Hello,

We build border and coast surveillance systems and sell them complete, with our own ground station. We need a fixed-wing VTOL drone with its ground stand, to go into those systems, at 100 a year. Our users fly from clearings and quaysides, with no runway.

The aircraft should cruise at 115 km/h and stay up for six hours. It needs four minutes of hover per sortie, and lift of 1.5 times its weight for gusts. Take-off mass must stay under 45 kg. The wing must stand 3 g. Petrol and mains charging are both available on site.

It carries our camera turret under the body: up to 2.5 kg, 171 mm high, neck 70 mm, four M4 threads on a 50 mm circle. On flat ground the turret must clear the surface by 40 mm.

Ready to fly, it must fit a shelter that allows 4.3 m of span and 2.7 m of length. For the road it comes apart, and no item may be longer than 2 m. The stand must hold it clear of its own landing gear for fuelling and checks, with the camera free to run.

It lives outdoors: rain, salt air, strong sun, -10 to 45 °C.

We aim at a making cost of €25,000 with stand and without camera, and at most €60,000 for all tooling. We assume you have what firms in your trade have: a laminating room, machining, sheet metal and welding, forming, printing, woodworking and electronics assembly, with suppliers for mouldings, castings, extrusions and stock sections.

Please tell us openly what falls short or still needs testing.

Regards,
Head of Air Systems

The designer's answer:

**Six hours in the air, four minutes on the rotors**

I start with energy. Take-off is at about 41 kg and six hours burn 6 kg, so I reckon cruise at 40 kg, which is above the mean. The weight is then 392 N. With a lift-to-drag ratio of 10, which is my assumption, drag is 39 N. At 32 m/s that takes 1.25 kW, or about 1.9 kW at the shaft with a propeller efficiency of 0.65. Six hours on batteries would need over 11 kWh, which at 200 Wh/kg is more than 55 kg. The limit is 45 kg for the whole aircraft, so cruise runs on petrol.

Hover is short and needs far more power, so it is electric. I consider tilting the lift rotors and feeding them from a generator. At about 70% efficiency from engine to propeller, that chain would burn some 40% more fuel all through cruise. A 60 cc two-stroke driving a 520 mm pusher directly wins. The lift motors then only hover, and their rotors park along the booms.

At take-off four 790 mm rotors each carry 101 N at 3,040 rpm and 3.9 N m. The packs give about 114 A in all. Two 12 Ah packs in series, used to 80%, last 12 × 0.8 / 114 h = 5.1 minutes. With 560 mm rotors the current would rise to about 160 A and the time would fall to 3.6 minutes, so the large rotors stay.

**Where four discs, a propeller and a wing fit**

The rotors stand on two booms at y ±668, at x 710 and -585. The rear discs end 52 mm behind the wing's trailing edge, and their inner edges pass about 40 mm outside the pusher's disc. The booms also carry the tail behind the propeller. An inverted V joins them at the top and needs two servos, where two fins and an elevator would need three.

The wing has 1.28 m², so cruise needs a lift coefficient of 392 / (625 × 1.28) = 0.49. A one-piece wing would break the 2 m packing rule, so it splits just outside the booms, at y 690. The centre piece is then 1.38 m wide. Booms, tail and outer panels come off. The longest item is a boom with its fairings and without rotors, at 1.77 m.

**Wing and booms at 3 g and at full lift**

At 3 g, with no relief from the booms' weight, the centre spar sees 468 N m at the pod rib. A 34 x 30 mm tube has a section modulus of 1,520 mm³, so the stress is 308 MPa. Just outboard of the joiner, the 26 x 24 mm outer spar takes 140 N m on 473 mm³, or 296 MPa. A 7075 tube yields near 500 MPa, but has 1.8 times the mass, so I take carbon. Its bending strength isn't shown yet: the tube maker's figure must be set against these stresses. Stock roll-wrapped tubes that slide into each other need only cutting to length.

Each boom bends under its rotors. At full lift it carries 167 N × 0.563 m = 94 N m. The worst section is beside the 22.5 mm hole for the wing's plug, where about 650 mm³ is left, so the stress is near 145 MPa, without the peak at the hole's edge, which must still be checked for fatigue. Carbon would save some 0.35 kg a boom, but the tube has fourteen drilled holes and each would want reinforcing. I use drawn 7075 tube, 36 x 33 mm, drilled in one jig that sets the station and angle of yokes, collars and legs.

**Shells without laminating hours or big moulds**

Laid-up sandwich shells would be lighter, but every aircraft would pay for hours of hand work. Injection moulds for a pod over 1.1 m long would use up the tooling money. The cost aim decides for thermoforming on simple plugs:

- The wing and tail skins are polycarbonate, 0.5 mm thick, bonded to routed rigid foam. The foam is fluted from below, which saves weight and gives the cables a way.
- The pod is PET, because petrol is about. It has 1.2 mm walls and 1.5° of draft.
- Motor fairings and leg shells are formed in halves.
- Wing tips, pylons, servo covers and tail roots have awkward shapes and small numbers, so they are sintered in PA12.

Formed plastic can't carry the engine or the wing. Inside the pod, two aluminium rails and two longerons run from a milled firewall to the main frame. The wing's four M6 bolts go into the rails, so thrust and the engine's weight pass from the firewall to the wing through metal. Frames, floor and light ribs are routed phenolic laminate. Flat metal parts are laser-cut, the battery tray is bent as well, and the welded stand is powder-coated.

Each leg has a 3 mm 7075 keel inside its shell, with two tabs in the boom. The feet reach 52 mm below the camera ball and 62 mm below the pusher.

**What each axis asks**

| Axis | Needed | Available |
|---|---|---|
| Lift rotor, hover | 3.9 N m | 3.8 lasting, 6.7 peak |
| Pusher, cruise | about 1.9 kW | 4 kW at 7,500 rpm |
| Aileron | 0.53 N m | 0.7 lasting, 2 stalled |
| Ruddervator | 0.35 N m | same servo |
| Throttle | 0.5 N m | same servo |

Servo arms and horns are both 24 mm long, so each link is a parallelogram and torque passes 1:1. The servos, motors, engine and cased electronics are bought, and the turret comes from the customer; the power and carrier boards are our own.

The turret hangs on four gel mounts of 3.2 N/mm. With 2.5 kg and its plate they give about 11 Hz, well below the rotors' 50 Hz.

The aileron is plastic beside carbon spars. Over 50 K its 918 mm grow by 3.0 mm, and its bay is 922 mm long.

**Leads, assembly and service**

The packs sit in the nose to balance engine and tail. Each boom draws 57 A in hover and 140 A at peak, through plugs rated 70 A and 150 A peak. The plugs mate as the wing and booms go on. Pulling one arming plug leaves the lift bus dead. Fuel filler and vent are on the firewall, where the stand leaves them free.

The chassis is built on its floor and bonded into the hull. Rails, firewall, camera, avionics and packs follow, then the deck and the engine. Wing panels are closed round their spars, ribs and cores. Each control-surface servo comes out with its cover, once its link and four screws are undone. In the field the order is centre wing, booms and their straps, tail, outer wings, propellers and hatch.

The stand is a box with foam cradles on four tubes, which are welded to a wide base of square tube with levelling feet. A strap from each boom, just ahead of the wing, goes round the base's runner below it and holds the aircraft down in its cradles. With both straps undone the aircraft lifts straight out, and the camera hangs ahead of the box.

**Check against the brief**

- Span: met, 3.84 m over the lights against 4.3 m. Length: met, 2.44 m with the rotors parked, against 2.7 m.
- Packed length: met, 1.77 m with the rotors off, against 2 m.
- Take-off mass: not shown yet. I estimate about 41 kg with a full tank and a turret of 1.4 kg, or 42 kg with one of 2.5 kg, against 45 kg; to be weighed, with the cable ends and hose clamps that the model leaves out.
- Hover time: 5.1 minutes by calculation with warm packs; to be tested at -10 °C.
- Lift reserve: about 1.65 by estimate; to be tested.
- Cruise at 115 km/h: to be tested.
- Six hours: not shown; the sum closes only with my assumed drag, propeller efficiency and 0.5 kg/kWh; to be tested. Cruise at 1.9 kW then burns 5.7 kg, and some 65 W of avionics through the generator adds about 0.3 kg. Eight litres are 5.9 kg and would fall just short, so the tank holds nine: 9 × 0.74 = 6.7 kg covers these 6.0 kg and leaves 0.7 kg for the climb and a heavier turret. But at 0.6 kg/kWh the six hours would take 7.2 kg and be missed, so the engine's burn and the power in cruise must be measured before the tank's size is fixed.
- 3 g: to be tested by proof loading, at about 310 MPa in the spars. The packs rest on printed bows in the formed hull, so the nose must be loaded too.
- Turret: its thread circle and neck fit, and the mounts sag about 2 mm under 2.5 kg. Ground clearance: met, 52 mm less that sag, against 40 mm.
- Stand: clearance met; the feet of the landing gear hang 463 mm up and the camera is free. With feet only 500 mm apart and an empty tank, about 60 N down on a wing tip could tip it. So they stand 1,336 mm apart across and 860 mm lengthways, and the straps tie aircraft and stand together. With 34 kg of aircraft and 9 kg of stand, 422 N in all, it now takes 422 × 0.668 / (1.9 - 0.668) = 229 N. The outer spar reaches its 3 g load sooner, at about 140 N on the tip. The footing is still to be proved by loading a wing tip, below that limit, and the tail.
- Weather: the ailerons have room to grow, but the wing skins are bonded and can't grow freely, so they may ripple in strong sun; their buckling over the foam's flutes must be worked out. Sun, rain, salt and cold are to be tested.
- Volume of 100 a year: the processes suit it. Making cost and tooling: not costed, and due before release against €25,000 and €60,000. Formed skins, stock tubes, laser-cut plates and the absence of injection moulds serve both.
- Your ground station: not shown; I need its radio band and protocol from you to choose the radio.

Weak spots still open:

- Hover at 41 kg asks 3.9 N m of motors whose lasting torque is 3.8, and the rear pair carries about 1% more than its share. A turret of 2.5 kg evens out the pairs but asks about 3% more of every motor. Motor heating needs a test, and the maker must confirm four minutes at 4.0 N m in 45 °C, or a stronger motor must go in.
- The formed shells and metal booms cost mass that laminate would save. Dry and with the stand, whose wide base adds some 2.4 kg, I estimate 43 kg, against my own aim of 35.5 kg. Lighter shells and booms alone can't save these 7.5 kg: the stand and the bought parts must become lighter too, or I must raise the aim.
- The centre of gravity lies only 36 to 45 mm ahead of the neutral point, 11 to 13% of the mean chord. Flight tests must confirm that point before the packs' place is fixed.
- I estimate about 1° of backlash at the control surfaces. Flutter with that play must be worked out; links and hinges may need closer fits.

design.py (build123d, millimetres) builds the pieces and their assembly, and ends with product, the parts list, where each made piece names the folder of its shop programs. Its other words: bodies: what moves as one, the first standing still; joins: how the copies of a body hold; joints: a tree, each at 0 in the pose drawn; loops: pins that close a linkage; couples: gears, screws, belts and cables; cables: drawn only; order: each copy with the way it comes from, and how far; show: about six seconds of the product at work; carries: the load of its use; yearly: how many are made in a year; spec: the ratings, loads, sizes and flows of such a product; drives: what moves each axis; tools: tool points with their payload; balances: it walks, flies, swims or balances; unit: two parts of one bought reducer or screw. Part 1 of 5:

FILE: design.py
"""Hybrid VTOL observation drone on its ground stand. +x is forward, -y the right wing."""
import math
from bisect import bisect
from collections import namedtuple
from functools import cache
from itertools import accumulate

from build123d import *

BOND, SEAM, DRAFT = 0.1, 0.3, 1.5  # a glue line, the gap between two panels, and the draft of formed pieces
BUTT = 0.17  # the glue line between two trimmed edges

# Wing. u runs forward from the straight trailing edge, w up from the chord plane.
HALF_SPAN, WING_BREAK, WING_ROOT = 1900, 690, 160
ROOT_CHORD, TIP_CHORD = 389, 274
WING_THICK, WING_CAMBER, INCIDENCE = 0.13, 0.03, 4
TE_X, TE_Z, TE_HALF = -138, 859, 0.6  # the trailing edge and half its thickness
SKIN = 0.5  # bonded to a core of rigid foam
CORE_START, CORE_ROOF, CORE_WEB, CORE_NOSE = 12, 2, 4, 12  # a core is fluted from below, and leaves a roof, webs and a solid nose
FLUTES, NOSE_FLUTES_U = ((30, 52), (56, 77), (81, 102), (106, 123), (127, 150), (154, 184)), 226  # from u, to u; those ahead of the spar fan out
CORE_JOINT = 390  # where two cores butt, between pod and boom
COVE_WEB = 2  # closes the section ahead of a control surface
SPAR, REAR_SPAR = (205, 9), (92, 6.8)
SPAR_D, JOINER_D, OUTER_SPAR_D, REAR_SPAR_D = 34, 29.9, 26, 10  # stock carbon tubes that slide into each other
SPAR_BORE, JOINER_BORE, OUTER_SPAR_BORE, REAR_SPAR_BORE = 30, 26.2, 24, 8.2
HONED, SLIDE = 0.4, 0.1  # what honing adds to a bore that takes a plug-in joint, and the play there
JOINER_IN, JOINER_OUT, JOINER_LEAD, PIN_D, PIN_LENGTH = 174, 209, 0.3, 8, 50
RIB, HARD_RIB, TIP_PLATE, TIP_PLUG = 3, 10, 3, 8
DUCT, LEAD_WAY = (132, 5, 56, 14), (134, 6)  # cable ways through the ribs: u, w, length, height
LEAD_SLEEVE = (6.8, 4.4)  # lines that way through the boom ribs
ROOT_PLUG_X, ROOT_PLUG_Y, ROOT_SOCKET_Z, ROOT_SCREW_PITCH = 11, 95, 865, 32  # the plugs between pod and wing
ROOT_SOCKET, ROOT_PLUG, ROOT_NOSE, ROOT_EARS = (40, 18, 14), (36, 14, 14), (34, 12, 7), (46, 5)  # a drawer connector: the plug's tail, its nose, and its flange's holes and thickness
ROOT_HOLDER, ROOT_BRACKET, ROOT_WAY = (48, 41, 16), 3, (44, 22)  # what carries the socket and the plug, and the room that they take in skin and core
BREATHER, BREATHER_D = (268, -570), (6, 18)  # u, y; the hole and the patch over it
WING_BOLTS, WING_BOLT_Y, RIB_FOOT = ((-68, 873), (190, 903)), 120, 24  # x, and z of the head's seat
BOOM_BOLT_X, BOOM_BOLT_SEAT = (-22, 158), -20
SLEEVE, SLEEVE_TOP = (9, 6.2), 21  # round the boom bolts, so that they clamp metal
YOKE, YOKE_CORNER = (41, 28, 14), 3  # width, its seat over the boom's axis, thickness
BOOM_RIB, BOOM_RIB_FOOT, NUT_BAR, NUT_BAR_Z = 6, 12, 15, (868, 871)  # a pair of ribs stands on both yokes, a nut bar's width apart
RIB_SCREW_U = 302
BOOM_PLUG_X, BOOM_PLUG_D, BOOM_SOCKET, BOOM_SOCKET_Z = 20, 22, (32, 27, 18), 862
BREAK_PLUG_D, BREAK_PLUG_LENGTH = 12, 8
LATCH_PIN, LATCH_PIN_D, LATCH_GROOVE, LATCH_STUD, LATCH_NOSE = (66, 5.6), 8, 5, 11, (7, 12)
LATCH, LATCH_TAPER, LATCH_T = (36, 25, 16), (9, 10), 1.5  # width, flange, fork; the depth where the fork narrows, and its tip's half width
AILERON_Y, AILERON_HINGE, AILERON_NOSE, AILERON_CUT = (900, 1820), (62, 5.2), 9.5, 67
AILERON_LINK_Y, AILERON_SERVO, AILERON_TRAVEL = 1290, (166, 0.5), 20
HINGE_WIRE, HINGE_BORE, HINGE_SLOT, HINGE_PLAY = 2, 2.3, 5, 1
AILERON_EASE = 1  # further play at each end, for an aileron that grows in the sun beside the carbon spars
HINGE_FIT, HINGE_LEAD = 2.05, 5  # the drilled bores that take the link's push, and the countersinks that lead the wire in
CONTROL_RIB, CONTROL_CORE = 5, (8, 3)  # the ribs that bear on the hinge wire; the core's margins to trailing edge and hinge
LIGHT, LIGHT_D, LIGHT_LENGTH = (178, 4), 22, 62
COMPASS, COMPASS_AT = (28, 16, 8), (176, 7)  # in each tip, far from the lift currents

# Servos and links. In a bay a runs forward, b along the shaft from the link's plane, c up
ARM, ARM_T = 24, 4  # servo arms and horns alike, so that each link is a parallelogram
SERVO_CASE, SERVO_EARS, SERVO_OFFSET, SERVO_UP, SERVO_DOWN = (40.4, 20), (54.5, 2.5), 10.1, 10, 26.7
SERVO_HOLES, SERVO_LINK = (49.5, 10), 21  # the standard servo's ear holes; from its ears to the link's plane
SERVO_LUG, SERVO_PILOT = (8, 8, 19), 2.8  # on the cover, behind each ear; its holes for tapping screws of 3.5
BALL_WIDTH, ROD_END_REACH = 6, 21
PUSHRODS = {"aileron": 80, "ruddervator": 50, "throttle": 40}
BAY_A, BAY_B, BAY_CORNER, BAY_ROOF, BAY_PLAY, COVER_T = (-40, 20), (-57, 14), 4, 1.2, 0.4, 1.5
COVER_SCREWS = [(a, b) for a in (-35.5, 15.5) for b in (-52.5, 9.5)]
BAY_LAP, BAY_ARMS, BAY_ARM, BAY_LEAD = 8, (-50, 7), 12, (7, 35)  # the lap on the skin; b and width of the arms to the spars; the lead's notch and its slack

# Booms
BOOM_Y, BOOM_Z, BOOM_D, BOOM_WALL = 668, 831, 36, 1.5  # drilled and honed, so of 7075
BOOM_X, TAIL_BOOM_END, TAIL_LOCK_X = (-949, 768), -1140, -914
SPIGOT_IN, SPIGOT_BAND, SPIGOT_BORE = (80, 50), 3, 30
ROTOR_X, ROTOR_D, PARKED = (-585, 710), 790, (2, -2, -5, 4)
COLLAR, COLLAR_PITCH, COLLAR_SCREW_Y, COLLAR_PIN = (56, 44, 12), 100, 22, (3, 6)
MOTOR_PLATE, MOTOR_PCD, MOTOR_D, MOTOR_BASE, MOTOR_HEIGHT = 4, 50, 92, (66, 8.5), 38
HUB_PCD, HUB_PILOT, HUB_D, HUB_HEIGHT, HUB_CAP = 24, 10, 54, 10, 3
ESC, ESC_EAR, ESC_WAY, PHASE_Y = (86, 52, 15), 3, (-80, 20, 15), 24  # the leads' way: x, hole, bore of its grommet
FAIRING_WALL, FAIRING_NOSE, FAIRING_RUN = 1.2, 44, 50  # the last is trimmed off each cuff
FAIRING_POST, FAIRING_DIMPLE, FAIRING_WASHER = (15, 5), 9, (7, 3.2, 0, 1)  # a pillar on the collar and its stud; the flat under the screw's rubber washer
FAIRING_VENT, FAIRING_VENT_X = (30, 14), (-20, 20)  # under the controller
# Rows along x about the boom's axis: x, half width, bottom, top, fullness. Formed sheet
FAIRINGS = {"rear": [(-286, 20, -20, 20, 2), (-272, 20.8, -21, 21.7, 2), (-254, 24, -25, 29, 2.2), (-226, 31, -31, 41, 2.5), (-150, 42, -45, 42, 2.9), (-90, 46, -51, 37, 3.4),
                     (-45, 47.5, -52, 32, 4), (10, 47.5, -51, 31, 4), (58, 45, -45, 31, 4), (84, 31, -31, 25, 2.8), (104, 21.8, -21.8, 21, 2.1), (120, 20, -20, 20, 2)],
            "front": [(-270, 20, -20, 20, 2), (-258, 21, -21, 22.4, 2), (-244, 24, -24, 30, 2.2), (-216, 31, -30, 42, 2.5), (-150, 42, -40, 44, 2.9), (-90, 46, -46, 39, 3.4),
                      (-45, 47.5, -48, 33, 4), (10, 47.5, -48, 32, 4), (56, 46, -45, 32, 3.9), (113, 42, -42, 30, 3)]}
PYLON = [(-166, 20, -20, 20, 2), (-152, 20.5, -20.5, 28, 2.3), (-130, 21.5, -21, 40, 3), (-40, 24, -22, 50, 4), (120, 24, -22, 56, 4), (165, 23.5, -22, 54, 3.6),
         (195, 21.5, -21, 38, 2.8), (213, 20, -20, 20, 2)]
PYLON_WALL, PYLON_ROOMS = 2.2, ((-128, -31, 2), (-13, 5, -30), (35, 149, -30), (167, 188, 2))  # from x, to x, floor
LEG_X, LEG_WALL, LEG_FOOT, LEG_SADDLE = (-396, 286), 2, 1.5, (-52, 152)
KEEL, KEEL_RIM, KEEL_TABS, KEEL_TAB, KEEL_HOLE = 3, 8, (0, 100), (7.4, 3), 8.1  # inside a leg; its tabs stand in two holes of the boom
KEEL_BARS = (470, 555, 640, 725, 800)  # z of the bars between its windows
# Rows up a leg: z, trailing edge, leading edge, half thickness. Formed shells on a metal keel
LEG = [(463, 3, 90, 8), (600, 0, 102, 10.5), (745, -3, 113, 13), (772, -6, 116, 13.6), (794, -16, 125, 14.3), (810, -33, 140, 15.3), (822, -44, 146, 16.2), (828, -46, 147, 16.5)]

# Tail. u runs forward from the trailing edge, s up the panel from the boom's axis, w across the panel.
TAIL_TE_X, TAIL_CHORD, TAIL_THICK, TAIL_SLOPE = -1334, 190, 0.14, 29
TAIL_PANEL_S, RUDDERVATOR_S = (24, 704), (8, 703)
TAIL_HINGE, TAIL_NOSE, TAIL_CUT = (52, 0), 8, 56
TAIL_LINK_S, TAIL_SERVO, TAIL_TRAVEL = 96, (127, -1.5), 25
TAIL_SPARS, TAIL_SPAR, TENON, TENON_LENGTH = (69, 158), (10, 14, 0.8), (8, 12), 50  # u; box tubes, and what is bonded into their upper ends
SPAR_SEAT, SPAR_SEAT_PLAY, SPAR_SEAT_LEAD = 22, 0.2, 0.5  # how deep their lower ends stand in the root; the glue line there, and the lead-in
TAIL_BORE, TAIL_WAY = (170, 22), (-5, 10)  # the servo lead's way through the root: from u, diameter; and past the front spar's end: s, diameter
TAIL_FLUTES, TAIL_LUG = ((78, 99), (103, 124), (128, 149), (167, 179)), 8
APEX_RADIUS, APEX_SCREW_RUN, APEX_SCREW_SEAT = 60, 44, 9
TAIL_CONE = [(44, 3.5), (60, 7), (100, 13), (150, 17.3), (TAIL_BOOM_END - TAIL_TE_X, BOOM_D / 2)]  # u, radius

# Pod. Rows along x: x, half width, bottom, top, fullness; the halves meet at POD_MID.
POD_MID, POD_WALL, POD_DRAFT = 750, 1.2, 1.5  # fuel-proof polyester sheet
FIREWALL_X, HATCH_X, NOSE_X, NOSE_ROUND, DECK_Z, DECK_SHOULDER = -222, 270, 897, 66, 857, 20
POD = [(FIREWALL_X - 20, 155, 640, 920, 4.5), (100, 155, 640, 920, 4.5), (350, 155, 640, 920, 4.5), (480, 154, 641, 911, 4.2), (600, 146, 650, 888, 3.7),
       (700, 130, 664, 860, 3.2), (790, 104, 681, 828, 2.7), (NOSE_X, 80, 697, 807, 2.3)]
WING_FAIRING = [(150, 150, 640, 917, 4.5), (205, 154, 640, 920, 4.5), (HATCH_X - BOND, 155, 640, 920, 4.5)]
FAIRING_EDGE = [(150, 60), (190, 96), (231, 119)]  # where it ends on the wing, 1 thick
ANTENNA_X, ANTENNA_Z, ANTENNA_BOSS, ANTENNA_Y = 243, 922, (16, 10), 100
WHIPS = {"long": 190, "middle": 132, "short": 118}
NOSE_STUB, DECK_STUB, STUB = (802, 0, 805), (-188, 106, DECK_Z), (28, 84)
KILL_PLUG, KILL_D, BUTTON = (-192, -58), 16, (-104, 812)  # x, y on the deck; y, z on the firewall
PITOT_Z, PITOT = 728, (10, 70)
STATIC_NIPPLE, STATIC_OFFSET = 1.8, 4  # over the pitot's own nipple
PITOT_BLOCK = (868, 16)  # where it starts, and its half width
AIR_INLET, AIR_OUTLET = ((822, 26), (40, 14)), ((45, 694), (60, 18))  # place and size, on both sides: under the nose, and low in the firewall
SEAM_STRIP, SEAM_STRIP_Y, DOUBLER = (20, 1), 153.4, (44, 223, 3)
HATCH_SCREWS = ((529, 850), (755, 778), (312, 884))  # x, z
SEAL, SEAL_PRESS, HATCH_LUG = (16, 2), 0.5, (12, 24, 3)  # the strip behind the hatch's edges; a lug's arm, and its foot's width and thickness
ANTENNA_WAY, DRAINS, DRAIN_D = 34, (-140, 90, 350), 6  # the hatch's hole for a grommet; x of the drains in the keel
FIREWALL_T, FIREWALL_RIM = 3, (2, 15)  # its web, and the wall and depth of the rim that the shell laps on
FRAME_T, REAR_FRAME_X, BOW_T, BOW_RIM, RELIEF = 3, -88, 12, 14, 1.5  # fabric laminate, floor, ribs and webs
FLOOR_Z, FLOOR_T, FLOOR_HALF, FLOOR_NOSE_HALF = 665, 3, 117, 112
RAIL, RAIL_X, DECK_OPENING = (16, 10), (FIREWALL_X + FIREWALL_T, HATCH_X + FRAME_T), (-140, 250, 108)
LONGERON = 10  # square, along both edges of the floor; with the wing rails they tie the firewall to the frames and the wing
SIDE_PORT_Z, ARMING_X, ARMING_D, MASTER_X = 715, 562, 32, 630
TANK, TANK_X, TANK_CORNER, TANK_WALL, TANK_PAD = (324, 208, 146), 101, 16, 2.5, 4
TANK_NECK, TANK_MOUTH, TANK_STRAP_X, TANK_PAD_Y = (-8, 40, 10), 24, (70, 175), 66  # neck: x, diameter, height
STRAP = (20, 1.2)
CAMERA_X, CAMERA_Z, CAMERA_NECK, CAMERA_BALL, CAMERA_PCD = 450, 565, 70, 100, 50
DAMPER, DAMPERS, CAMERA_PLATE = (12, 18, 1.5, 4, 10), (76, 110), 3
PACK, PACK_X, PACK_Y, PACK_PAD = (196, 76, 64), 690, 40, 4  # in the nose, where they balance engine and tail
PACK_STRAP_X, PACK_PAD_WIDTH = (615, 715), 50
TRAY_Z, TRAY_START, TRAY_T, TRAY_LIP, TRAY_HALF = 716, 536, 2, 16, 89  # the packs' tray
TRAY_STOP, STOP_PAD = (60, 34), (118, 28)  # its end stop's half width and height
TRAY_SCREWS = ((543, 70), (741, 70))  # x, y
AVIONICS, AVIONICS_X, AVIONICS_T, AVIONICS_POST, AVIONICS_POSTS = (198, 226), 421, 2, 45, (170, 210)
POWER_BOARD, POWER_BOARD_Z, POWER_BOARD_HOLES, BOARD_T, BOARD_POST = (150, 76), 819, (138, 64), 1.6, 10
POWER_PADS = {"battery": (52, -20), "plus": (22, 12), "minus": (40, 12), "charge": (-14, 29), "sense": (0, -6)}
CHARGE_PITCH = 5  # between the poles of the XT30 plug
WIRE_HOLES = {"battery": 5.8, "plus": 4.6, "minus": 4.6}  # for 6 and 8 AWG, on both sides
# Plugs on the carrier board; the camera's and the rangefinder's are underneath
PORTS = {"left wing": (-39, 58), "left boom": (-39, 37), "sense": (-39, 16), "button": (-39, -16), "right boom": (-39, -37), "right wing": (-39, -58),
         "ignition": (-24, 79), "deck receiver": (-8, 79), "radio": (12, 79), "supply": (-26, -79), "throttle": (-10, -79), "airspeed": (6, -79), "backup": (25, -79),
         "computer": (39, 37), "nose receiver": (39, 16), "camera": (-28, 0), "rangefinder": (28, -8)}
CARRIER, CARRIER_X, CARRIER_HOLES = (90, 170), 470, [(x, y) for x in (-40, 40) for y in (-80, 0, 80)]
# The autopilot, the recess over its socket, and its screws, one out of square so that it fits one way round
AUTOPILOT, AUTOPILOT_RECESS, AUTOPILOT_SCREWS = (42, 42, 22), (6, 36, 9), ((-15, -15), (-15, 15), (15, 15), (15, -11))
# Cased electronics: size, and x, y on the avionics tray; the rangefinder hangs under the packs
CASES = {"radio": ((70, 38, 20), (376, 88)), "computer": ((66, 56, 24), (368, 36)), "airspeed": ((26, 20, 12), (385, -92)), "rangefinder": ((40, 30, 30), (665, 0))}
CASE_EAR, BACKUP, BACKUP_AT = (8, 2.5), (76, 40, 34), (368, -46)
REGULATOR = ((90, 70, 34), (6, 785))  # size, and y, z on the firewall

# Engine
CRANK_Z, PUSHER_X, PUSHER_D, PUSHER_HUB, PUSHER_PCD, PUSHER_WASHER = 785, -542, 520, (46, 18), 29, 4
CYLINDER_X, CRANKCASE_D, BARREL_D, HEAD_Z = -398, 68, 56, (102, 116)  # heights on the engine are over the crank
FIN_D, HEAD_FIN_D, FIN_T, FIN_Z, CROWN_FIN = 86, 92, 2.5, range(36, 100, 7), (7, 8)  # the upright fins on the head: height, pitch
HEAD_BOLTS, PLUG_LEAN, PLUG_CAP_SIZE = 56, 20, (20, 34)  # their circle; the plug leans forward
ENGINE_BOLTS, ENGINE_SPACER, SPACER_TUBE, SPACER_CHAMFER, ENGINE_FLANGE = 50, 86, (12, 6), 0.4, 14
ISOLATORS, ISOLATOR_SPACER, ENGINE_PLATE, PLATE_RIM = ((-62, 0), (0, -54), (0, 54), (62, 0)), 5, 4, 13  # y, and height over the crank
ISOLATOR = (20, 20, 2, 6, 18)  # a rubber buffer mount: diameter, height, end plates, thread, studs
CARBURETTOR, CARBURETTOR_BODY, AIR_FILTER = (-308, 52), (30, 30, 28), (30, 24)  # x and height; its size; diameter and length
THROTTLE_SERVO, THROTTLE_TRAVEL = (67, 46), 80  # y and height
GENERATOR, GENERATOR_BANDS, GENERATOR_CAP = ((-440, -365), -66, 4, 46), (-417,), (24, 18)  # x, y, height, diameter; the cap of its aft bearing
SILENCER, SILENCER_RIBS, EXHAUST_Z = ((-449, -368), (46, 88), (-24, 47)), 4, 70  # x, y, height; ribs on each face; the cylinder's port
GEAR_CASE, GEAR_WALL, GENERATOR_RATIO, ARMATURE = (-365, -351), 3, 1.5, (10, 38)  # ends; the generator's turns to one of the crank; its shaft and rotor
PICKUP, PICKUP_AT = (10, 14, 10), (-484, -19)  # the ignition's sensor under the crankcase's nose: x, and height over the crank
IGNITION, IGNITION_FACE, IGNITION_GLAND = ((40, 34, 26), (-58, 817)), (2, 2), (12, 10)  # size, and y, z on the firewall; its potting's rim and height; where its supply comes through
FIREWALL_WAYS, GROMMET = {"generator": (-104, 778), "servo": (108, 812)}, (12, 8)  # y, z; hole and bore
FUEL_FILTER, FUEL_PORTS = (-112, 730), {"fill": (124, 712), "vent": (-112, 690)}  # on the firewall, clear of the stand

# Stand
STAND_X, STAND_HALF, STAND_Z, STAND_T = (-217, 321), 277, (555, 825), 2
STAND_FLANGES, CRADLE, CRADLE_PAD = (105, 60), (170, 625, 60), (195, 595, 735, 10)
CRADLE_LAYERS = 6  # pads bonded face to face at each end
STAND_LEG_X, STAND_LEG_Y, STAND_LEG, STAND_SOCKET = (-193, 195), 250, (35, 1.5), (40, 2.3)
STAND_PIN_D, STAND_PIN_Z, FOOT, FOOT_STUD, FOOT_PLUG = 5, 680, (60, 26), 20, (3, 21)
FOOT_X, BOOM_STRAP = (-420, 440), (223.5, 15, 1.2)  # the feet stand under the booms; the strap's x, between pylon and leg, its width and thickness

LOW = (Align.CENTER, Align.CENTER, Align.MIN)
HIGH = (Align.CENTER, Align.CENTER, Align.MAX)
CUT, KEEP = Mode.SUBTRACT, Mode.INTERSECT
SIDES = {"right": -1, "left": 1}
WING = Pos(TE_X, 0, TE_Z) * Rot(0, -INCIDENCE, 0)
CENTRE_END, OUTER_START, OUTER_END = WING_BREAK - SEAM / 2, WING_BREAK + SEAM / 2, HALF_SPAN - TIP_PLATE - BOND
AILERON_MID, RUDDERVATOR_MID = sum(AILERON_Y) / 2, sum(RUDDERVATOR_S) / 2
HINGE_RIB_Y = (AILERON_Y[0] - HINGE_PLAY - RIB / 2, AILERON_Y[1] + HINGE_PLAY + RIB / 2)
SPAR_END = HINGE_RIB_Y[1] + 5
LATCH_SCREW_Y = BOOM_Y - CENTRE_END + RIB + BOND
BOOM_RIB_Y = tuple(BOOM_Y + s * (NUT_BAR / 2 + BOND + BOOM_RIB / 2) for s in (-1, 1))
BOOM_RIB_SPAN = BOOM_RIB_Y[1] - BOOM_RIB_Y[0] + BOOM_RIB
COVE = AILERON_HINGE[0] + AILERON_NOSE + 1.5
TAIL_FOIL, TAIL_MID = (TAIL_CHORD, TAIL_THICK, 0), sum(TAIL_PANEL_S) / 2
TAIL_SPAR_S = (TAIL_PANEL_S[0] - SPAR_SEAT, TAIL_PANEL_S[1])
SERVO_LUG_PITCH = SERVO_CASE[0] + 2 * SEAM + SERVO_LUG[0]
RAIL_Z = DECK_Z - POD_WALL - RAIL[1]  # its underside
BOOM_BORE = BOOM_D - 2 * BOOM_WALL
TAIL_SPAN = BOOM_Y / math.cos(math.radians(TAIL_SLOPE))
APEX_Z = BOOM_Z + BOOM_Y * math.tan(math.radians(TAIL_SLOPE))
APEX_RUN = TAIL_SPAN - TAIL_PANEL_S[1] - BOND
MOTOR_Z = COLLAR[1] / 2 + MOTOR_PLATE  # over the boom's axis
FLOOR_TOP = FLOOR_Z + FLOOR_T
LONGERON_Y, LONGERON_Z = FLOOR_HALF - LONGERON / 2, FLOOR_TOP + BOND + LONGERON / 2
TANK_Z = FLOOR_TOP + TANK_PAD
AVIONICS_Z = FLOOR_TOP + AVIONICS_POST
PACK_Z = TRAY_Z + TRAY_T + PACK_PAD
AVIONICS_TOP = AVIONICS_Z + AVIONICS_T
PLATE_X = FIREWALL_X - ISOLATOR[1] - ISOLATOR_SPACER - ENGINE_PLATE  # the engine plate's aft face
ENGINE_X = PLATE_X - ENGINE_SPACER


# ---------------------------------------------------------------- flowing bodies

def arch(x, fine, ways, steps=16):
    """A spline across X at x, at even steps along these points (y, z), leaving and arriving in the two directions given."""
    run = [0, *accumulate(math.dist(a, b) for a, b in zip(fine, fine[1:]))]
    spots = [(bisect(run, s := run[-1] * k / steps) - 1, s) for k in range(1, steps)]
    inner = [[a + (b - a) * (s - run[i]) / (run[i + 1] - run[i]) for a, b in zip(fine[i], fine[i + 1])] for i, s in spots]
    ways = [Vector(0, *w).normalized() * (run[-1] / steps) for w in ways]
    return Edge.make_spline([Vector(x, *p) for p in (fine[0], *inner, fine[-1])], ways, parameters=list(range(steps + 1)), scale=False)


def superellipse(n):
    """Half a unit superellipse, from (1, 0) over (0, 1) to (-1, 0)."""
    turns = [k * math.pi / 400 for k in range(1, 400)]
    return [(1, 0), *((math.copysign(abs(math.cos(t)) ** (2 / n), math.cos(t)), math.sin(t) ** (2 / n)) for t in turns), (-1, 0)]


def section(x, y0, y1, z0, z1, n, mid, draft):
    """A superellipse across X at x, widest at height mid; both halves lean in by the draft."""
    y, half, edges = (y0 + y1) / 2, (y1 - y0) / 2, []
    for high in (z1 - mid, z0 - mid):
        lean = min(math.tan(math.radians(draft)) * abs(high), 0.6 * half)
        edges.append(arch(x, [(y + (half - lean * r) * c, mid + high * r) for c, r in superellipse(n)], [(-lean, high), (-lean, -high)]))
    return Wire(edges)


def flank(x, y0, y1, z0, z1, n):
    """The left half of a section; top and bottom lean in toward its side."""
    lean = math.tan(math.radians(DRAFT)) * y1
    edge = arch(x, [(y1 * r, c * ((z1 if c > 0 else -z0) - lean * r)) for c, r in superellipse(n)], [(y1, -lean), (-y1, -lean)])
    return Wire([edge, Edge.make_line(edge @ 1, edge @ 0)])


def even(rows, count):
    """Rows at even steps, on curves that pass through the given ones and never overshoot them."""
    steps = [math.hypot(b[0] - a[0], max(abs(v - u) for u, v in zip(a[1:5], b[1:5]))) for a, b in zip(rows, rows[1:])]
    rates = [[(v - u) / h for u, v in zip(a, b)] for a, b, h in zip(rows, rows[1:], steps)]
    slopes = [rates[0], *([2 * p * q / (p + q) if p * q > 0 else 0 for p, q in zip(a, b)] for a, b in zip(rates, rates[1:])), rates[-1]]
    out = []
    for i in range(count):
        s, k = i * sum(steps) / (count - 1), 0
        while k < len(steps) - 1 and s > steps[k]:
            s, k = s - steps[k], k + 1
        t, h = s / steps[k], steps[k]
        out.append([(1 + 2 * t) * (1 - t) ** 2 * a + t * (1 - t) ** 2 * h * p + t * t * (3 - 2 * t) * b + t * t * (t - 1) * h * q
                    for a, b, p, q in zip(rows[k], rows[k + 1], slopes[k], slopes[k + 1])])
    return out


def laid(rows, mid=0, wall=0, dome=0, count=22):
    """The rows of a body at even steps, its far end closed by a dome of that depth; with wall, those of the room inside."""
    if dome:
        x, y0, y1, z0, z1, n = rows[-1]
        rows = rows[:-1] + [(x - dome * (1 - math.sqrt(1 - f * f)), y0 * f, y1 * f, mid + (z0 - mid) * f, mid + (z1 - mid) * f, n) for f in (0.97, 0.87, 0.7, 0.5, 0.3, 0.12)]
    rows = even(rows, count)
    near = [(rows[max(k - 1, 0)], rows[min(k + 1, count - 1)]) for k in range(count)]
    rates = [[(b[i] - a[i]) / (b[0] - a[0]) for i in range(5)] for a, b in near]
    steep = [min(abs(q[2]), abs(q[4])) if dome and q[2] < 0 else 0 for q in rates]
    back = [s / math.hypot(1, s) for s in steep]
    return [[r[0] - wall * b, *(r[i] + (1 if i % 2 else -1) * wall * (math.hypot(1, q[i]) - b * abs(q[i])) for i in range(1, 5)), r[5]] for r, q, b in zip(rows, rates, back)]


def body(rows, mid=0, wall=0, dome=0, count=22, draft=0, at=Plane.XY):
    """A smooth solid along X through rows (x, y0, y1, z0, z1, n), widest at height mid."""
    return Solid.make_loft([at * section(*r, mid, draft) for r in laid(rows, mid, wall, dome, count)])


def centred(rows):
    return [(x, -half, half, z0, z1, n) for x, half, z0, z1, n in rows]


def leg_rows(inside=False):
    """A leg's rows as those of a body along Z; the room inside is the more pointed the thinner the leg, which keeps the wall even."""
    return [(z, x0, x1, -half, half, 1.46 + half / 30 if inside else 2.1) for z, x0, x1, half in LEG]


def slab(x=(-3000, 3000), y=(-3000, 3000), z=(-3000, 3000)):
    """All that lies between these limits."""
    return Solid.make_box(x[1] - x[0], y[1] - y[0], z[1] - z[0], Plane((x[0], y[0], z[0])))


def rod(start, way, d, length):
    return Solid.make_cylinder(d / 2, length, Plane(start, z_dir=way))


# ---------------------------------------------------------------- aerofoils

def height(u, chord, thick, camber, face):
    """The upper (1) or lower (-1) face of a NACA four-digit section, u ahead of its blunt trailing edge."""
    s = min(max(1 - u / chord, 0), 1.05)
    half = 5 * thick * (0.2969 * math.sqrt(s) - 0.126 * s - 0.3516 * s ** 2 + 0.2843 * s ** 3 - 0.1036 * s ** 4)
    mean = camber * (s * (0.8 - s) / 0.16 if s < 0.4 else (0.2 + 0.8 * s - s * s) / 0.36)
    return chord * (mean + face * half) + face * TE_HALF * s


def foil(chord, thick, camber, face, inset=0, start=0, count=24):
    """Points of one face from u = start to the nose, inset along the normal."""
    points = []
    for k in range(count):
        u = start + (chord - start) * math.sin(math.pi / 2 * k / count)
        rate = (height(u + 0.01, chord, thick, camber, face) - height(u - 0.01, chord, thick, camber, face)) / 0.02
        lean = face * inset / math.hypot(1, rate)
        points.append((u + lean * rate, height(u, chord, thick, camber, face) - lean))
    return points + [(chord - inset, 0)]


def chord_at(y):
    return ROOT_CHORD + (TIP_CHORD - ROOT_CHORD) * max(abs(y) - WING_ROOT, 0) / (HALF_SPAN - WING_ROOT)


def wing_foil(y):
    return chord_at(y), WING_THICK, WING_CAMBER


def wing_foils(*stations):
    return {y: wing_foil(y) for y in stations}


def wing_height(u, y, face):
    return height(u, *wing_foil(y), face)


def foil_edge(points, plane):
    return Edge.make_spline([plane.from_local_coords(p) for p in points], parameters=list(range(len(points))))


def outline(upper, lower, plane=Plane.XY):
    """A closed aerofoil from the points of its two faces."""
    top, bottom = foil_edge(upper, plane), foil_edge(lower, plane)
    return Wire([top, bottom, Edge.make_line(top @ 0, bottom @ 0)])


def wing_section(y, inset=0, start=0, plane=None):
    return outline(*(foil(*wing_foil(y), face, inset, start) for face in (1, -1)), plane or Plane.XZ.offset(-y))


def tail_section(inset=0, start=0, plane=Plane.XY):
    return outline(*(foil(*TAIL_FOIL, face, inset, start) for face in (1, -1)), plane)


def wing_body(stations, inset=0, start=0):
    return Solid.make_loft([wing_section(y, inset, start) for y in stations], ruled=True)


def to_wing(x, z):
    """u, w of a point of the side view."""
    p = (WING.inverse() * Pos(x, 0, z)).position
    return p.X, p.Z


def on(place, *point):
    return (place * Pos(*point)).position


def way(place, *direction):
    return on(place, *direction) - place.position


def blade(rows, hand):
    """A propeller blade along +X through rows (radius, chord, pitch angle, thickness, sweep, rise); hand 1 lifts when it turns anticlockwise."""
    wires = []
    for radius, chord, pitch, thick, sweep, rise in rows:
        c, s = math.cos(math.radians(pitch)), math.sin(math.radians(pitch))
        faces = []
        for face in (1, -1):
            points = [(u * chord / 100 - 0.55 * chord, (w - face * TE_HALF * (1 - u / 100)) * chord / 100 + face * 0.4 * (1 - u / 100)) for u, w in foil(100, thick, 0.03, face, count=8)]
            faces.append([(hand * (u * c - w * s + sweep), u * s + w * c + rise) for u, w in points])
        around = [(radius, *point) for point in faces[0] + faces[1][-2::-1]]
        wires.append(Wire([Edge.make_spline(around, parameters=list(range(len(around)))), Edge.make_line(around[-1], around[0])]))
    return Solid.make_loft(wires)


# Rows along a blade: radius, chord, pitch angle, thickness, sweep, rise
ROTOR_BLADE = [(-30, 38, 0, 0.18, 1, 4), (24, 38, 0, 0.18, 1, 4), (36, 38, 5, 0.22, 1, 5.2),
               (46, 44, 16, 0.24, 1, 8.5), (56, 66, 24, 0.2, 2, 13), (70, 83, 26, 0.17, 1, 15), (92, 92, 25, 0.15, -1, 16), (130, 92, 21, 0.13, -3, 14.5),
               (170, 88, 17, 0.12, -4, 13), (215, 81, 14, 0.11, -4, 12), (262, 73, 11.5, 0.11, -3, 11), (310, 65, 9.5, 0.11, -2, 10.5), (352, 56, 8.5, 0.11, -1, 10), (377, 45, 8, 0.12, -1, 10),
               (389, 30, 7.5, 0.14, -1, 10), (ROTOR_D / 2, 12, 7, 0.2, -1, 10)]
PUSHER_BLADE = [(14, 28, 10, 0.42, 0, 8.5), (45, 37, 32, 0.24, 0, 9), (80, 46, 28, 0.15, 0, 9), (120, 46, 21, 0.12, 0, 9), (160, 40, 16, 0.11, 0, 9), (200, 32, 13, 0.1, 0, 9),
                (236, 23, 11, 0.1, -1, 9), (PUSHER_D / 2, 11, 10, 0.12, -3, 9)]


@cache
def pod_rows(wall=0):
    return laid(centred(POD), POD_MID, wall, NOSE_ROUND, 48)


@cache
def pod_half(face, wall=0):
    """The pod above (1) or below (-1) its widest line; with wall, the room inside."""
    wires = []
    for row in pod_rows(wall):
        edge = section(*row, POD_MID, POD_DRAFT).edges().sort_by(Axis.Z)[-1 if face > 0 else 0]
        wires.append(Wire([edge, Edge.make_line(edge @ 1, edge @ 0)]))
    return Solid.make_loft(wires)


def pod_row(x, wall=0):
    """The pod's row at any x."""
    rows = pod_rows(wall)
    k = min(max(bisect([r[0] for r in rows], x) - 2, 0), len(rows) - 4)
    near = rows[k:k + 4]
    weights = [math.prod((x - other[0]) / (row[0] - other[0]) for other in near if other is not row) for row in near]
    return [sum(w * row[i] for w, row in zip(weights, near)) for i in range(6)]


def pod_side(x, z, side=1):
    """A place on the pod's flank, its z along the outward normal."""
    def half_width(x, z):
        _, _, half, z0, z1, n = pod_row(x)
        high = z1 - POD_MID if z > POD_MID else POD_MID - z0
        r = abs(z - POD_MID) / high
        return (half - math.tan(math.radians(POD_DRAFT)) * high * r) * (1 - r ** n) ** (1 / n)
    normal = (half_width(x - 0.5, z) - half_width(x + 0.5, z), side, half_width(x, z - 0.5) - half_width(x, z + 0.5))
    return Location(Plane((x, side * half_width(x, z), z), z_dir=normal))


def apex_body(inset=0, start=0, past=0):
    """The tail's section carried over the ridge from panel to panel, about the apex of the trailing edges."""
    slope = math.radians(TAIL_SLOPE)
    up = Vector(0, math.cos(slope), math.sin(slope))
    straight = APEX_RUN + past - APEX_RADIUS * math.tan(slope)
    face = Face(tail_section(inset, start, Plane(-up * (APEX_RUN + past), x_dir=(1, 0, 0), z_dir=-up)))
    leg = Solid.extrude(face, up * straight)
    ridge = Solid.revolve(face.moved(Pos(up * straight)), 2 * TAIL_SLOPE, Axis((0, 0, -APEX_RADIUS / math.cos(slope)), (-1, 0, 0)))
    return ridge.fuse(leg, leg.mirror(Plane.XZ))


# ---------------------------------------------------------------- holes

Drilled = namedtuple("Drilled", "at along d depth tap tap_depth countersink", defaults=(0, 0, 0))
PITCH = {3: 0.5, 4: 0.7, 5: 0.8, 6: 1, 10: 1.5}


def tapped(at, along, size, tap_depth, depth):
    return Drilled(tuple(at), tuple(along), size - PITCH[size], depth, size, tap_depth)


def wall_hole(place, d):
    return Drilled(tuple(on(place, 0, 0, 1)), tuple(way(place, 0, 0, -1)), d, 6)


def drill(holes):
    """Cuts these holes, with their drill points and countersinks, from the part being built."""
    for h in holes:
        steps = [(h.countersink / 2 + 0.5, 0.5), (h.d / 2, (h.d - h.countersink) / 2)] if h.countersink else [(max(h.tap, h.d) / 2, 0.5)]
        steps += [(h.tap / 2, -h.tap_depth), (h.d / 2, -h.tap_depth)] if h.tap else []
        points = [(0, 0.5), *steps, (h.d / 2, -h.depth), (0, -h.depth - 0.3 * h.d)]
        profile = Face(Wire.make_polygon([(r, 0, z) for r, z in points]))
        add(Solid.revolve(profile, 360, Axis.Z).moved(Location(Plane(h.at, z_dir=-Vector(h.along)))), mode=CUT)


def grid(dx, dy):
    return [(i * dx / 2, j * dy / 2) for i in (-1, 1) for j in (-1, 1)]


def circle_of(pcd):
    return grid(pcd / math.sqrt(2), pcd / math.sqrt(2))


def relieved(wide, high, upper=True):
    """A routed window for something square: the cutter runs into its corners."""
    with BuildSketch() as window:
        Rectangle(wide, high)
        with Locations([(x, y) for x, y in grid(wide - RELIEF, high - RELIEF) if upper or y < 0]):
            Circle(RELIEF)
    return window.sketch


def tube(d, bore, start, end, plane=Plane.XY):
    with BuildPart() as piece:
        with BuildSketch(plane.offset(start)):
            Circle(d / 2)
            if bore:
                Circle(bore / 2, mode=CUT)
        extrude(amount=end - start)
    return piece.part


def turned(points):
    """A round piece about Z from its half section (radius, z)."""
    with BuildPart() as piece:
        with BuildSketch(Plane.XZ):
            Polygon(*points, align=None)
        revolve(axis=Axis.Z)
    return piece.part


# ---------------------------------------------------------------- wing

def skin_blank(foils, face, start=0):
    """One skin of a panel with these sections, as formed; the two skins leave a glue line on the chord."""
    wires = []
    for y, shape in foils.items():
        outer, inner = (foil_edge([*foil(*shape, face, inset, start)[:-1], (shape[0] - inset, face * BUTT / 2)], Plane.XZ.offset(-y)) for inset in (0, SKIN))
        wires.append(Wire([outer, Edge.make_line(outer @ 1, inner @ 1), inner, Edge.make_line(inner @ 0, outer @ 0)]))
    return Solid.make_loft(wires, ruled=True)


def skin_foils(side):
    return wing_foils(OUTER_START, OUTER_END) if side else wing_foils(-CENTRE_END, -WING_ROOT, WING_ROOT, CENTRE_END)


def on_top(u, y):
    """A place on the wing's upper face, its z along the normal."""
    slope = math.atan(wing_height(u + 0.5, y, 1) - wing_height(u - 0.5, y, 1))
    return Pos(u, y, wing_height(u, y, 1)) * Rot(0, -math.degrees(slope), 0)


def latch_frame():
    """On the upper face over the latch pin: u, w and the slope in degrees."""
    u, w = LATCH_PIN
    slope = math.atan(wing_height(u + 0.5, BOOM_Y, 1) - wing_height(u - 0.5, BOOM_Y, 1))
    top = u - (wing_height(u, BOOM_Y, 1) - w) * math.sin(slope) * math.cos(slope)
    return top, wing_height(top, BOOM_Y, 1), math.degrees(slope)


def bay_outline(more=0):
    with BuildSketch() as bay:
        with Locations((sum(BAY_A) / 2, sum(BAY_B) / 2)):
            RectangleRounded(BAY_A[1] - BAY_A[0] + 2 * more, BAY_B[1] - BAY_B[0] + 2 * more, BAY_CORNER + more)
    return bay.sketch


def skin_openings(side, face):
    """What is routed out of a skin; side 0 is the centre panel, an outer panel is drawn as the left one."""
    with BuildSketch() as openings:
        if side:
            with Locations((AILERON_CUT - 40, AILERON_MID)):
                RectangleRounded(80, AILERON_Y[1] - AILERON_Y[0] + 2 * HINGE_PLAY, 3)
            if face < 0:
                with Locations((AILERON_SERVO[0], AILERON_LINK_Y)):
                    add(bay_outline(BOND))
        elif face > 0:
            with Locations([(to_wing(x, z + 8)[0], s * WING_BOLT_Y) for x, z in WING_BOLTS for s in (-1, 1)]):
                Circle(6.5)
            with Locations([(latch_frame()[0], s * (CENTRE_END - RIB - LATCH[1] + 19)) for s in (-1, 1)]):
                RectangleRounded(LATCH[0] + 2, 40, 3)
        else:
            with Locations([(to_wing(x, DECK_Z + 5)[0], s * WING_BOLT_Y) for x, _ in WING_BOLTS for s in (-1, 1)]):
                RectangleRounded(RIB_FOOT + 4, HARD_RIB + 3, 3)
            with Locations([(to_wing(ROOT_PLUG_X, DECK_Z + 4)[0], s * ROOT_PLUG_Y) for s in (-1, 1)]):
                RectangleRounded(ROOT_WAY[0] + 4, ROOT_WAY[1] + 4, 3)
            with Locations([(to_wing(x, BOOM_SOCKET_Z)[0], s * BOOM_Y) for x in BOOM_BOLT_X for s in (-1, 1)]):
                RectangleRounded(BOOM_RIB_FOOT + 4, BOOM_RIB_SPAN + 4, 3)
            with Locations([(to_wing(BOOM_PLUG_X, BOOM_SOCKET_Z)[0], s * BOOM_Y) for s in (-1, 1)]):
                Circle(BOOM_PLUG_D / 2 + 1)
    return openings.sketch


RIB_SCREWS = [Pos(0, s * (y - BOOM_RIB_Y[1]), 0) * on_top(RIB_SCREW_U, s * BOOM_RIB_Y[1])  # bedded in sealant, on the skin as it tapers
              * Pos(0, 0, BOND + wing_height(RIB_SCREW_U, y, 1) - wing_height(RIB_SCREW_U, BOOM_RIB_Y[1], 1)) for s in (-1, 1) for y in BOOM_RIB_Y]
SKIN_HOLES = [wall_hole(on_top(*BREATHER), BREATHER_D[0]), *(wall_hole(at, 3.4) for at in RIB_SCREWS)]  # in the centre panel's upper skin


@cache
def skin(side, face):
    with BuildPart() as piece:
        add(skin_blank(skin_foils(side), face))
        extrude(skin_openings(side, face), amount=60, both=True, mode=CUT)
        drill(SKIN_HOLES if (side, face) == (0, 1) else [])
        if side < 0:
            mirror(about=Plane.XZ, mode=Mode.REPLACE)
    return piece.part


def make_centre_upper_skin():
    return skin(0, 1)


def make_centre_lower_skin():
    return skin(0, -1)


def make_left_upper_skin():
    return skin(1, 1)


def make_left_lower_skin():
    return skin(1, -1)


def make_right_upper_skin():
    return skin(-1, 1)


def make_right_lower_skin():
    return skin(-1, -1)


# A core: its sections by station; the u of its rear face; its flutes, each (from u, to u, floor) at both ends;
# the radius of its seat on the main spar; and its pockets, each (from u, to u, from y, to y, floor)
Core = namedtuple("Core", "foils start flutes seat pockets")
POCKET_CORNER = 6


def flute(u0, u1, shape):
    """As deep as leaves the roof under the upper skin."""
    return u0, u1, round(min(height(u, *shape, 1) for u in (u0, u1)) - SKIN - BOND - CORE_ROOF, 1)


def wing_core(stations, spar_d, fanned, start=CORE_START, pockets=()):
    def flutes(y):
        pitch = (chord_at(y) - CORE_NOSE + CORE_WEB - NOSE_FLUTES_U) / fanned
        ahead = [(NOSE_FLUTES_U + k * pitch, NOSE_FLUTES_U + (k + 1) * pitch - CORE_WEB) for k in range(fanned)]
        return [flute(u0, u1, wing_foil(y)) for u0, u1 in (*FLUTES, *ahead) if u0 > start]
    return Core(wing_foils(*stations), start, list(zip(flutes(stations[0]), flutes(stations[-1]))), spar_d / 2 + BOND, pockets)


def between(y0, thick0, y1, thick1):
    """The ends of what is bonded between two ribs."""
    return y0 + thick0 / 2 + BOND, y1 - thick1 / 2 - BOND


CENTRE_BAY = between(WING_BOLT_Y, HARD_RIB, BOOM_RIB_Y[0], BOOM_RIB)
AILERON_BAYS = between(HINGE_RIB_Y[0], RIB, AILERON_MID, RIB), between(AILERON_MID, RIB, HINGE_RIB_Y[1], RIB)
SOCKET_POCKETS = [(FLUTES[3][0], FLUTES[5][1], *sorted((s * (ROOT_PLUG_Y - ROOT_WAY[1]), s * (WING_BOLT_Y + 10))), 15) for s in (-1, 1)]
SERVO_POCKET = (FLUTES[3][0], SPAR[0], AILERON_LINK_Y + BAY_B[0] - BAY_LAP - BAY_LEAD[1], AILERON_LINK_Y + BAY_B[1] + BAY_LAP + BOND,
                AILERON_SERVO[1] + SERVO_CASE[1] / 2 + BAY_ROOF + BOND)
CORES = {"middle": wing_core(between(-WING_BOLT_Y, HARD_RIB, WING_BOLT_Y, HARD_RIB), SPAR_D, 5, pockets=SOCKET_POCKETS),
         "shoulder": wing_core((CENTRE_BAY[0], WING_ROOT, CORE_JOINT - BOND), SPAR_D, 5),
         "centre": wing_core((CORE_JOINT, CENTRE_BAY[1]), SPAR_D, 5),
         "root": wing_core(between(OUTER_START + RIB / 2, RIB, HINGE_RIB_Y[0], RIB), JOINER_D, 4),
         "inner": wing_core(AILERON_BAYS[0], OUTER_SPAR_D, 3, COVE + COVE_WEB + BOND, [SERVO_POCKET]),
         "outer": wing_core(AILERON_BAYS[1], OUTER_SPAR_D, 2, COVE + COVE_WEB + BOND)}
BREATHER_HOLES = [Drilled(tuple(on_top(*BREATHER).position), (0, 0, -1), BREATHER_D[0], 12)]


def core_faces(core, face):
    """The upper or lower edge of each of a core's sections."""
    return [foil_edge(foil(*shape, face, SKIN + BOND, core.start - 2), Plane.XZ.offset(-y)) for y, shape in core.foils.items()]


def foam_core(core, hand=1, holes=()):
    """Carries both skins and their seam at the nose, ties them to the spar, and spaces the ribs; the cables lie in its flutes."""
    y0, *_, y1 = core.foils
    ends = [Plane.XZ.offset(-y) for y in (y0, y1)]
    with BuildPart() as piece:
        add(Solid.make_loft([Wire([top, bottom, Edge.make_line(top @ 0, bottom @ 0)]) for top, bottom in zip(core_faces(core, 1), core_faces(core, -1))], ruled=True))
        add(slab(x=(-10, core.start)), mode=CUT)
        for sizes in core.flutes:
            for end, (u0, u1, floor) in zip(ends, sizes):
                with BuildSketch(end):
                    Polygon((u0, -30), (u1, -30), (u1, floor), (u0, floor), align=None)
            loft(mode=CUT)
        if core.seat:
            with BuildSketch(ends[0]):
                with Locations((SPAR[0], SPAR[1] - 20)):
                    SlotCenterToCenter(40, 2 * core.seat, rotation=90)
            extrude(amount=y0 - y1, mode=CUT)
        for u0, u1, start, end, floor in core.pockets:
            with BuildSketch(Plane.XY.offset(floor)):
                with Locations(((u0 + u1) / 2, (start + end) / 2)):
                    RectangleRounded(u1 - u0, end - start, POCKET_CORNER)
            extrude(amount=-50, mode=CUT)
        if hand < 0:
            mirror(about=Plane.XZ, mode=Mode.REPLACE)
        drill(holes)
    return piece.part


def make_middle_core():
    return foam_core(CORES["middle"])


def make_left_shoulder_core():
    return foam_core(CORES["shoulder"])


def make_right_shoulder_core():
    return foam_core(CORES["shoulder"], -1)


def make_left_centre_core():
    return foam_core(CORES["centre"])


def make_right_centre_core():
    return foam_core(CORES["centre"], -1, BREATHER_HOLES)


def make_left_root_core():
    return foam_core(CORES["root"])


def make_right_root_core():
    return foam_core(CORES["root"], -1)


def make_left_inner_core():
    return foam_core(CORES["inner"])


def make_right_inner_core():
    return foam_core(CORES["inner"], -1)


def make_left_outer_core():
    return foam_core(CORES["outer"])


def make_right_outer_core():
    return foam_core(CORES["outer"], -1)


def cove_web(bay):
    """Joins both skins ahead of the aileron, from hinge rib to hinge rib; x is the station, y is w."""
    corners = [(y, wing_height(COVE, y, face) - face * (SKIN + BOND)) for face in (-1, 1) for y in bay[::-face]]
    with BuildPart() as web:
        with BuildSketch():
            Polygon(*corners, align=None)
        extrude(amount=COVE_WEB)
    return web.part


@cache
def make_inner_cove_web():
    return cove_web(AILERON_BAYS[0])


@cache
def make_outer_cove_web():
    return cove_web(AILERON_BAYS[1])


def rib_outline(y, thick, spar_d, start=18, light=True):
    """A rib inside the skins at station y, with its spar holes and lightening hole."""
    chord = chord_at(y + thick / 2)
    with BuildSketch() as rib:
        add(Face(wing_section(y + thick / 2, SKIN + BOND, start, Plane.XY)))
        with Locations(SPAR):
            Circle(spar_d / 2 + BOND, mode=CUT)
        with Locations(REAR_SPAR):
            Circle(REAR_SPAR_D / 2 + BOND, mode=CUT)
        nose = chord - 70 - (SPAR[0] + 26)
        if light and nose > 24:
            with Locations((SPAR[0] + 26 + nose / 2, SPAR[1])):
                SlotOverall(nose, 22, mode=CUT)
    return rib.sketch


def duct():
    with BuildSketch() as slot:
        with Locations(DUCT[:2]):
            SlotOverall(*DUCT[2:])
    return slot.sketch

def light_rib(y, spar_d, start=18, holes=(), ducted=True, lug=False):
    """Routed from laminate plate. holes: (u, w), diameter."""
    with BuildPart() as rib:
        with BuildSketch():
            add(rib_outline(y, RIB, spar_d, start))
            if lug:  # the aileron's middle hinge
                with Locations((AILERON_HINGE[0] + 7, AILERON_HINGE[1])):
                    SlotOverall(26, 12)
            if ducted:
                add(duct(), mode=CUT)
            for at, d in holes:
                with Locations(at):
                    Circle(d / 2, mode=CUT)
        extrude(amount=RIB)
    return rib.part


WIRE_HOLE = [(AILERON_HINGE, HINGE_BORE)]


@cache
def make_end_rib():
    return light_rib(CENTRE_END - RIB / 2, SPAR_D, ducted=False, holes=[(LATCH_PIN, LATCH_PIN_D + 0.3), (LEAD_WAY, BREAK_PLUG_D + 2 * BOND)])


@cache
def make_root_rib():
    return light_rib(OUTER_START + RIB / 2, JOINER_D, ducted=False, holes=[(LATCH_PIN, 5.3), (LEAD_WAY, BREAK_PLUG_D + 2 * BOND)])


@cache
def make_inner_hinge_rib():
    return light_rib(HINGE_RIB_Y[0], JOINER_D, holes=WIRE_HOLE)


@cache
def make_middle_hinge_rib():
    return light_rib(AILERON_MID, OUTER_SPAR_D, COVE, [(AILERON_HINGE, HINGE_FIT)], lug=True)


@cache
def make_outer_hinge_rib():
    return light_rib(HINGE_RIB_Y[1], OUTER_SPAR_D, holes=WIRE_HOLE)


UP_IN_RIB = Vector(math.sin(math.radians(INCIDENCE)), math.cos(math.radians(INCIDENCE)), 0)
POD_RIB_HOLES = [Drilled((*to_wing(x, z), HARD_RIB / 2), tuple(-UP_IN_RIB), 6.6, z - DECK_Z + 1) for x, z in WING_BOLTS]


def edge_hole(u, y, sunk, thick, size, tap_depth, depth):
    """Tapped square to the wing's upper face, in the edge of a plate of that thickness."""
    place = on_top(u, y)
    at, down = on(place, 0, 0, -sunk), way(place, 0, 0, -1)
    return tapped((at.X, at.Z, thick / 2), (down.X, down.Z, 0), size, tap_depth, depth)


BOOM_RIB_HOLES = [edge_hole(RIB_SCREW_U, BOOM_RIB_Y[1], SKIN, BOOM_RIB, 3, 8, 10)]
LATCH_BLOCK_HOLES = [edge_hole(latch_frame()[0], BOOM_Y, LATCH_T, NUT_BAR, 4, 10, 13), Drilled((*REAR_SPAR, NUT_BAR), (0, 0, -1), REAR_SPAR_D + 2 * BOND, NUT_BAR + 1)]
NUT_BAR_HOLES = [tapped((0, 0, 0), (0, 0, 1), 6, NUT_BAR + 2, NUT_BAR + 4)]


@cache
def make_pod_rib():
    """Its two feet stand on the deck; the wing bolts pass through them. The root socket's holder is bonded in its window."""
    with BuildPart() as rib:
        with BuildSketch():
            add(rib_outline(WING_BOLT_Y, HARD_RIB, SPAR_D, 40))
            with Locations(to_wing(ROOT_PLUG_X, ROOT_SOCKET_Z + ROOT_HOLDER[2] / 2)):
                RectangleRounded(ROOT_HOLDER[0] + 2 * BOND, ROOT_HOLDER[2] + 2 * BOND, 3, rotation=-INCIDENCE, mode=CUT)
            for x, z in WING_BOLTS:
                with Locations(to_wing(x, DECK_Z + 7)):
                    Rectangle(RIB_FOOT, 14, rotation=-INCIDENCE)
                with Locations(to_wing(x, z + 10)):
                    RectangleRounded(15, 20, 1, rotation=-INCIDENCE, mode=CUT)
        extrude(amount=HARD_RIB)
        drill(POD_RIB_HOLES)
    return rib.part


@cache
def make_root_holder():
    """Takes the root socket from below, and leads its cables outboard, along y, through the pod rib."""
    long, wide, high = ROOT_HOLDER
    with BuildPart() as holder:
        with BuildSketch(Plane.XZ.offset(ROOT_WAY[1] / 2)):
            with Locations((0, high / 2)):
                RectangleRounded(long, high, 3)
        extrude(amount=-wide)
        Box(ROOT_SOCKET[0] + 2 * BOND, ROOT_SOCKET[1] + 2 * BOND, ROOT_SOCKET[2] + BOND, align=LOW, mode=CUT)
        with Locations((0, wide / 2, 3)):
            Box(ROOT_SOCKET[0] + 2 * BOND, wide, ROOT_SOCKET[2] + BOND - 3, align=LOW, mode=CUT)
    return holder.part


def latch_seat():
    u, w, slope = latch_frame()
    with BuildSketch() as seat:
        with Locations(Pos(u, w) * Rot(0, 0, slope)):
            Rectangle(LATCH[0] + 2, 2 * LATCH_T)
    return seat.sketch


@cache
def make_boom_rib():
    """One of a pair. Its feet stand on the boom's yokes; the nut bars and the boom's socket are bonded through both."""
    with BuildPart() as rib:
        with BuildSketch():
            add(rib_outline(BOOM_RIB_Y[1], BOOM_RIB, SPAR_D, REAR_SPAR[0] - 12))
            with Locations([to_wing(x, BOOM_Z + YOKE[1] + 5) for x in BOOM_BOLT_X]):
                Rectangle(BOOM_RIB_FOOT, 10, rotation=-INCIDENCE)
            with Locations([to_wing(x, z + NUT_BAR / 2 + BOND) for x, z in zip(BOOM_BOLT_X, NUT_BAR_Z)]):
                Rectangle(NUT_BAR + 2 * BOND, NUT_BAR + 2 * BOND, rotation=-INCIDENCE, mode=CUT)
            with Locations(to_wing(BOOM_PLUG_X, BOOM_SOCKET_Z)):
                Rectangle(BOOM_SOCKET[0] + 2 * BOND, 2 * BOOM_SOCKET[2] + 2 * BOND, rotation=-INCIDENCE, mode=CUT)
            with Locations(LEAD_WAY):
                Circle(LEAD_SLEEVE[0] / 2 + BOND, mode=CUT)
            add(latch_seat(), mode=CUT)
        extrude(amount=BOOM_RIB)
        drill(BOOM_RIB_HOLES)
    return rib.part


@cache
def make_nut_bar():
    """Takes a boom bolt, and bears on the sills of its windows in both ribs."""
    with BuildPart() as bar:
        Box(NUT_BAR, BOOM_RIB_SPAN, NUT_BAR, align=LOW)
        drill(NUT_BAR_HOLES)
    return bar.part


@cache
def make_latch_block():
    """Spaces the boom ribs on the rear spar, and takes the latch screw."""
    with BuildPart() as block:
        with BuildSketch():
            add(rib_outline(BOOM_Y, NUT_BAR, SPAR_D, LATCH_PIN[0] - 12, False))
            Rectangle(2 * (REAR_SPAR[0] + 10), 100, mode=KEEP)
            add(latch_seat(), mode=CUT)
        extrude(amount=NUT_BAR)
        drill(LATCH_BLOCK_HOLES)
    return block.part


def make_centre_spar():
    return tube(SPAR_D, SPAR_BORE, -CENTRE_END, CENTRE_END)


def make_centre_rear_spar():
    return tube(REAR_SPAR_D, REAR_SPAR_BORE, -CENTRE_END, CENTRE_END)


@cache
def make_joiner():
    with BuildPart() as joiner:
        add(tube(JOINER_D, JOINER_BORE, -JOINER_IN, JOINER_OUT))
        chamfer(joiner.edges().group_by(Axis.Z)[0].sort_by(SortBy.LENGTH)[-1], JOINER_LEAD)
    return joiner.part


@cache
def make_outer_spar():
    return tube(OUTER_SPAR_D, OUTER_SPAR_BORE, 0, SPAR_END - OUTER_START)


@cache
def make_outer_rear_spar():
    return tube(REAR_SPAR_D, REAR_SPAR_BORE, 0, SPAR_END - OUTER_START)


GROOVE_AT = SEAM + RIB  # from the pin's shoulder
LATCH_PIN_PROFILE = [(0, -LATCH_STUD), (2, -LATCH_STUD), (2.5, 0.5 - LATCH_STUD), (2.5, 0), (LATCH_PIN_D / 2, 0), (LATCH_PIN_D / 2, GROOVE_AT - 0.1), (LATCH_GROOVE / 2, GROOVE_AT - 0.1),
                     (LATCH_GROOVE / 2, GROOVE_AT + 1.9), (LATCH_PIN_D / 2, GROOVE_AT + 1.9), (LATCH_PIN_D / 2, LATCH_NOSE[0]), (2, LATCH_NOSE[1]), (0, LATCH_NOSE[1])]


@cache
def make_latch_pin():
    """A grooved round pin with a tapered nose, on an M5 stud."""
    return turned(LATCH_PIN_PROFILE)


def latch_fork_depth():
    u, w, _ = latch_frame()
    return math.dist((u, w), LATCH_PIN)


@cache
def make_latch_plate():
    """The flange lies flush in the wing's upper face; the fork drops into the pin's groove."""
    (width, flange, fork), (shoulder, tip) = LATCH, LATCH_TAPER
    with BuildPart() as plate:
        with BuildSketch(Plane.YZ) as angle:
            Polygon((0, 0), (-flange, 0), (-flange, -LATCH_T), (-LATCH_T, -LATCH_T), (-LATCH_T, -fork), (0, -fork), align=None)
            fillet(angle.vertices().sort_by_distance((0, 0))[0], 2 * LATCH_T)
            fillet(angle.vertices().sort_by_distance((-LATCH_T, -LATCH_T))[0], LATCH_T)
        extrude(amount=width / 2, both=True)
        with BuildSketch(Plane.XZ):
            Polygon((width / 2, 1), (width / 2, -shoulder), (tip, -fork), (-tip, -fork), (-width / 2, -shoulder), (-width / 2, 1), align=None)
            with Locations((0, -latch_fork_depth() - 5)):
                SlotCenterToCenter(10, LATCH_GROOVE + 0.3, rotation=90, mode=CUT)
        extrude(amount=flange, mode=KEEP)
        fillet(plate.edges().filter_by(Axis.Z).group_by(Axis.Y)[0], 3)
        with Locations((0, LATCH_SCREW_Y, 0)):
            Hole(2.25)
    return plate.part
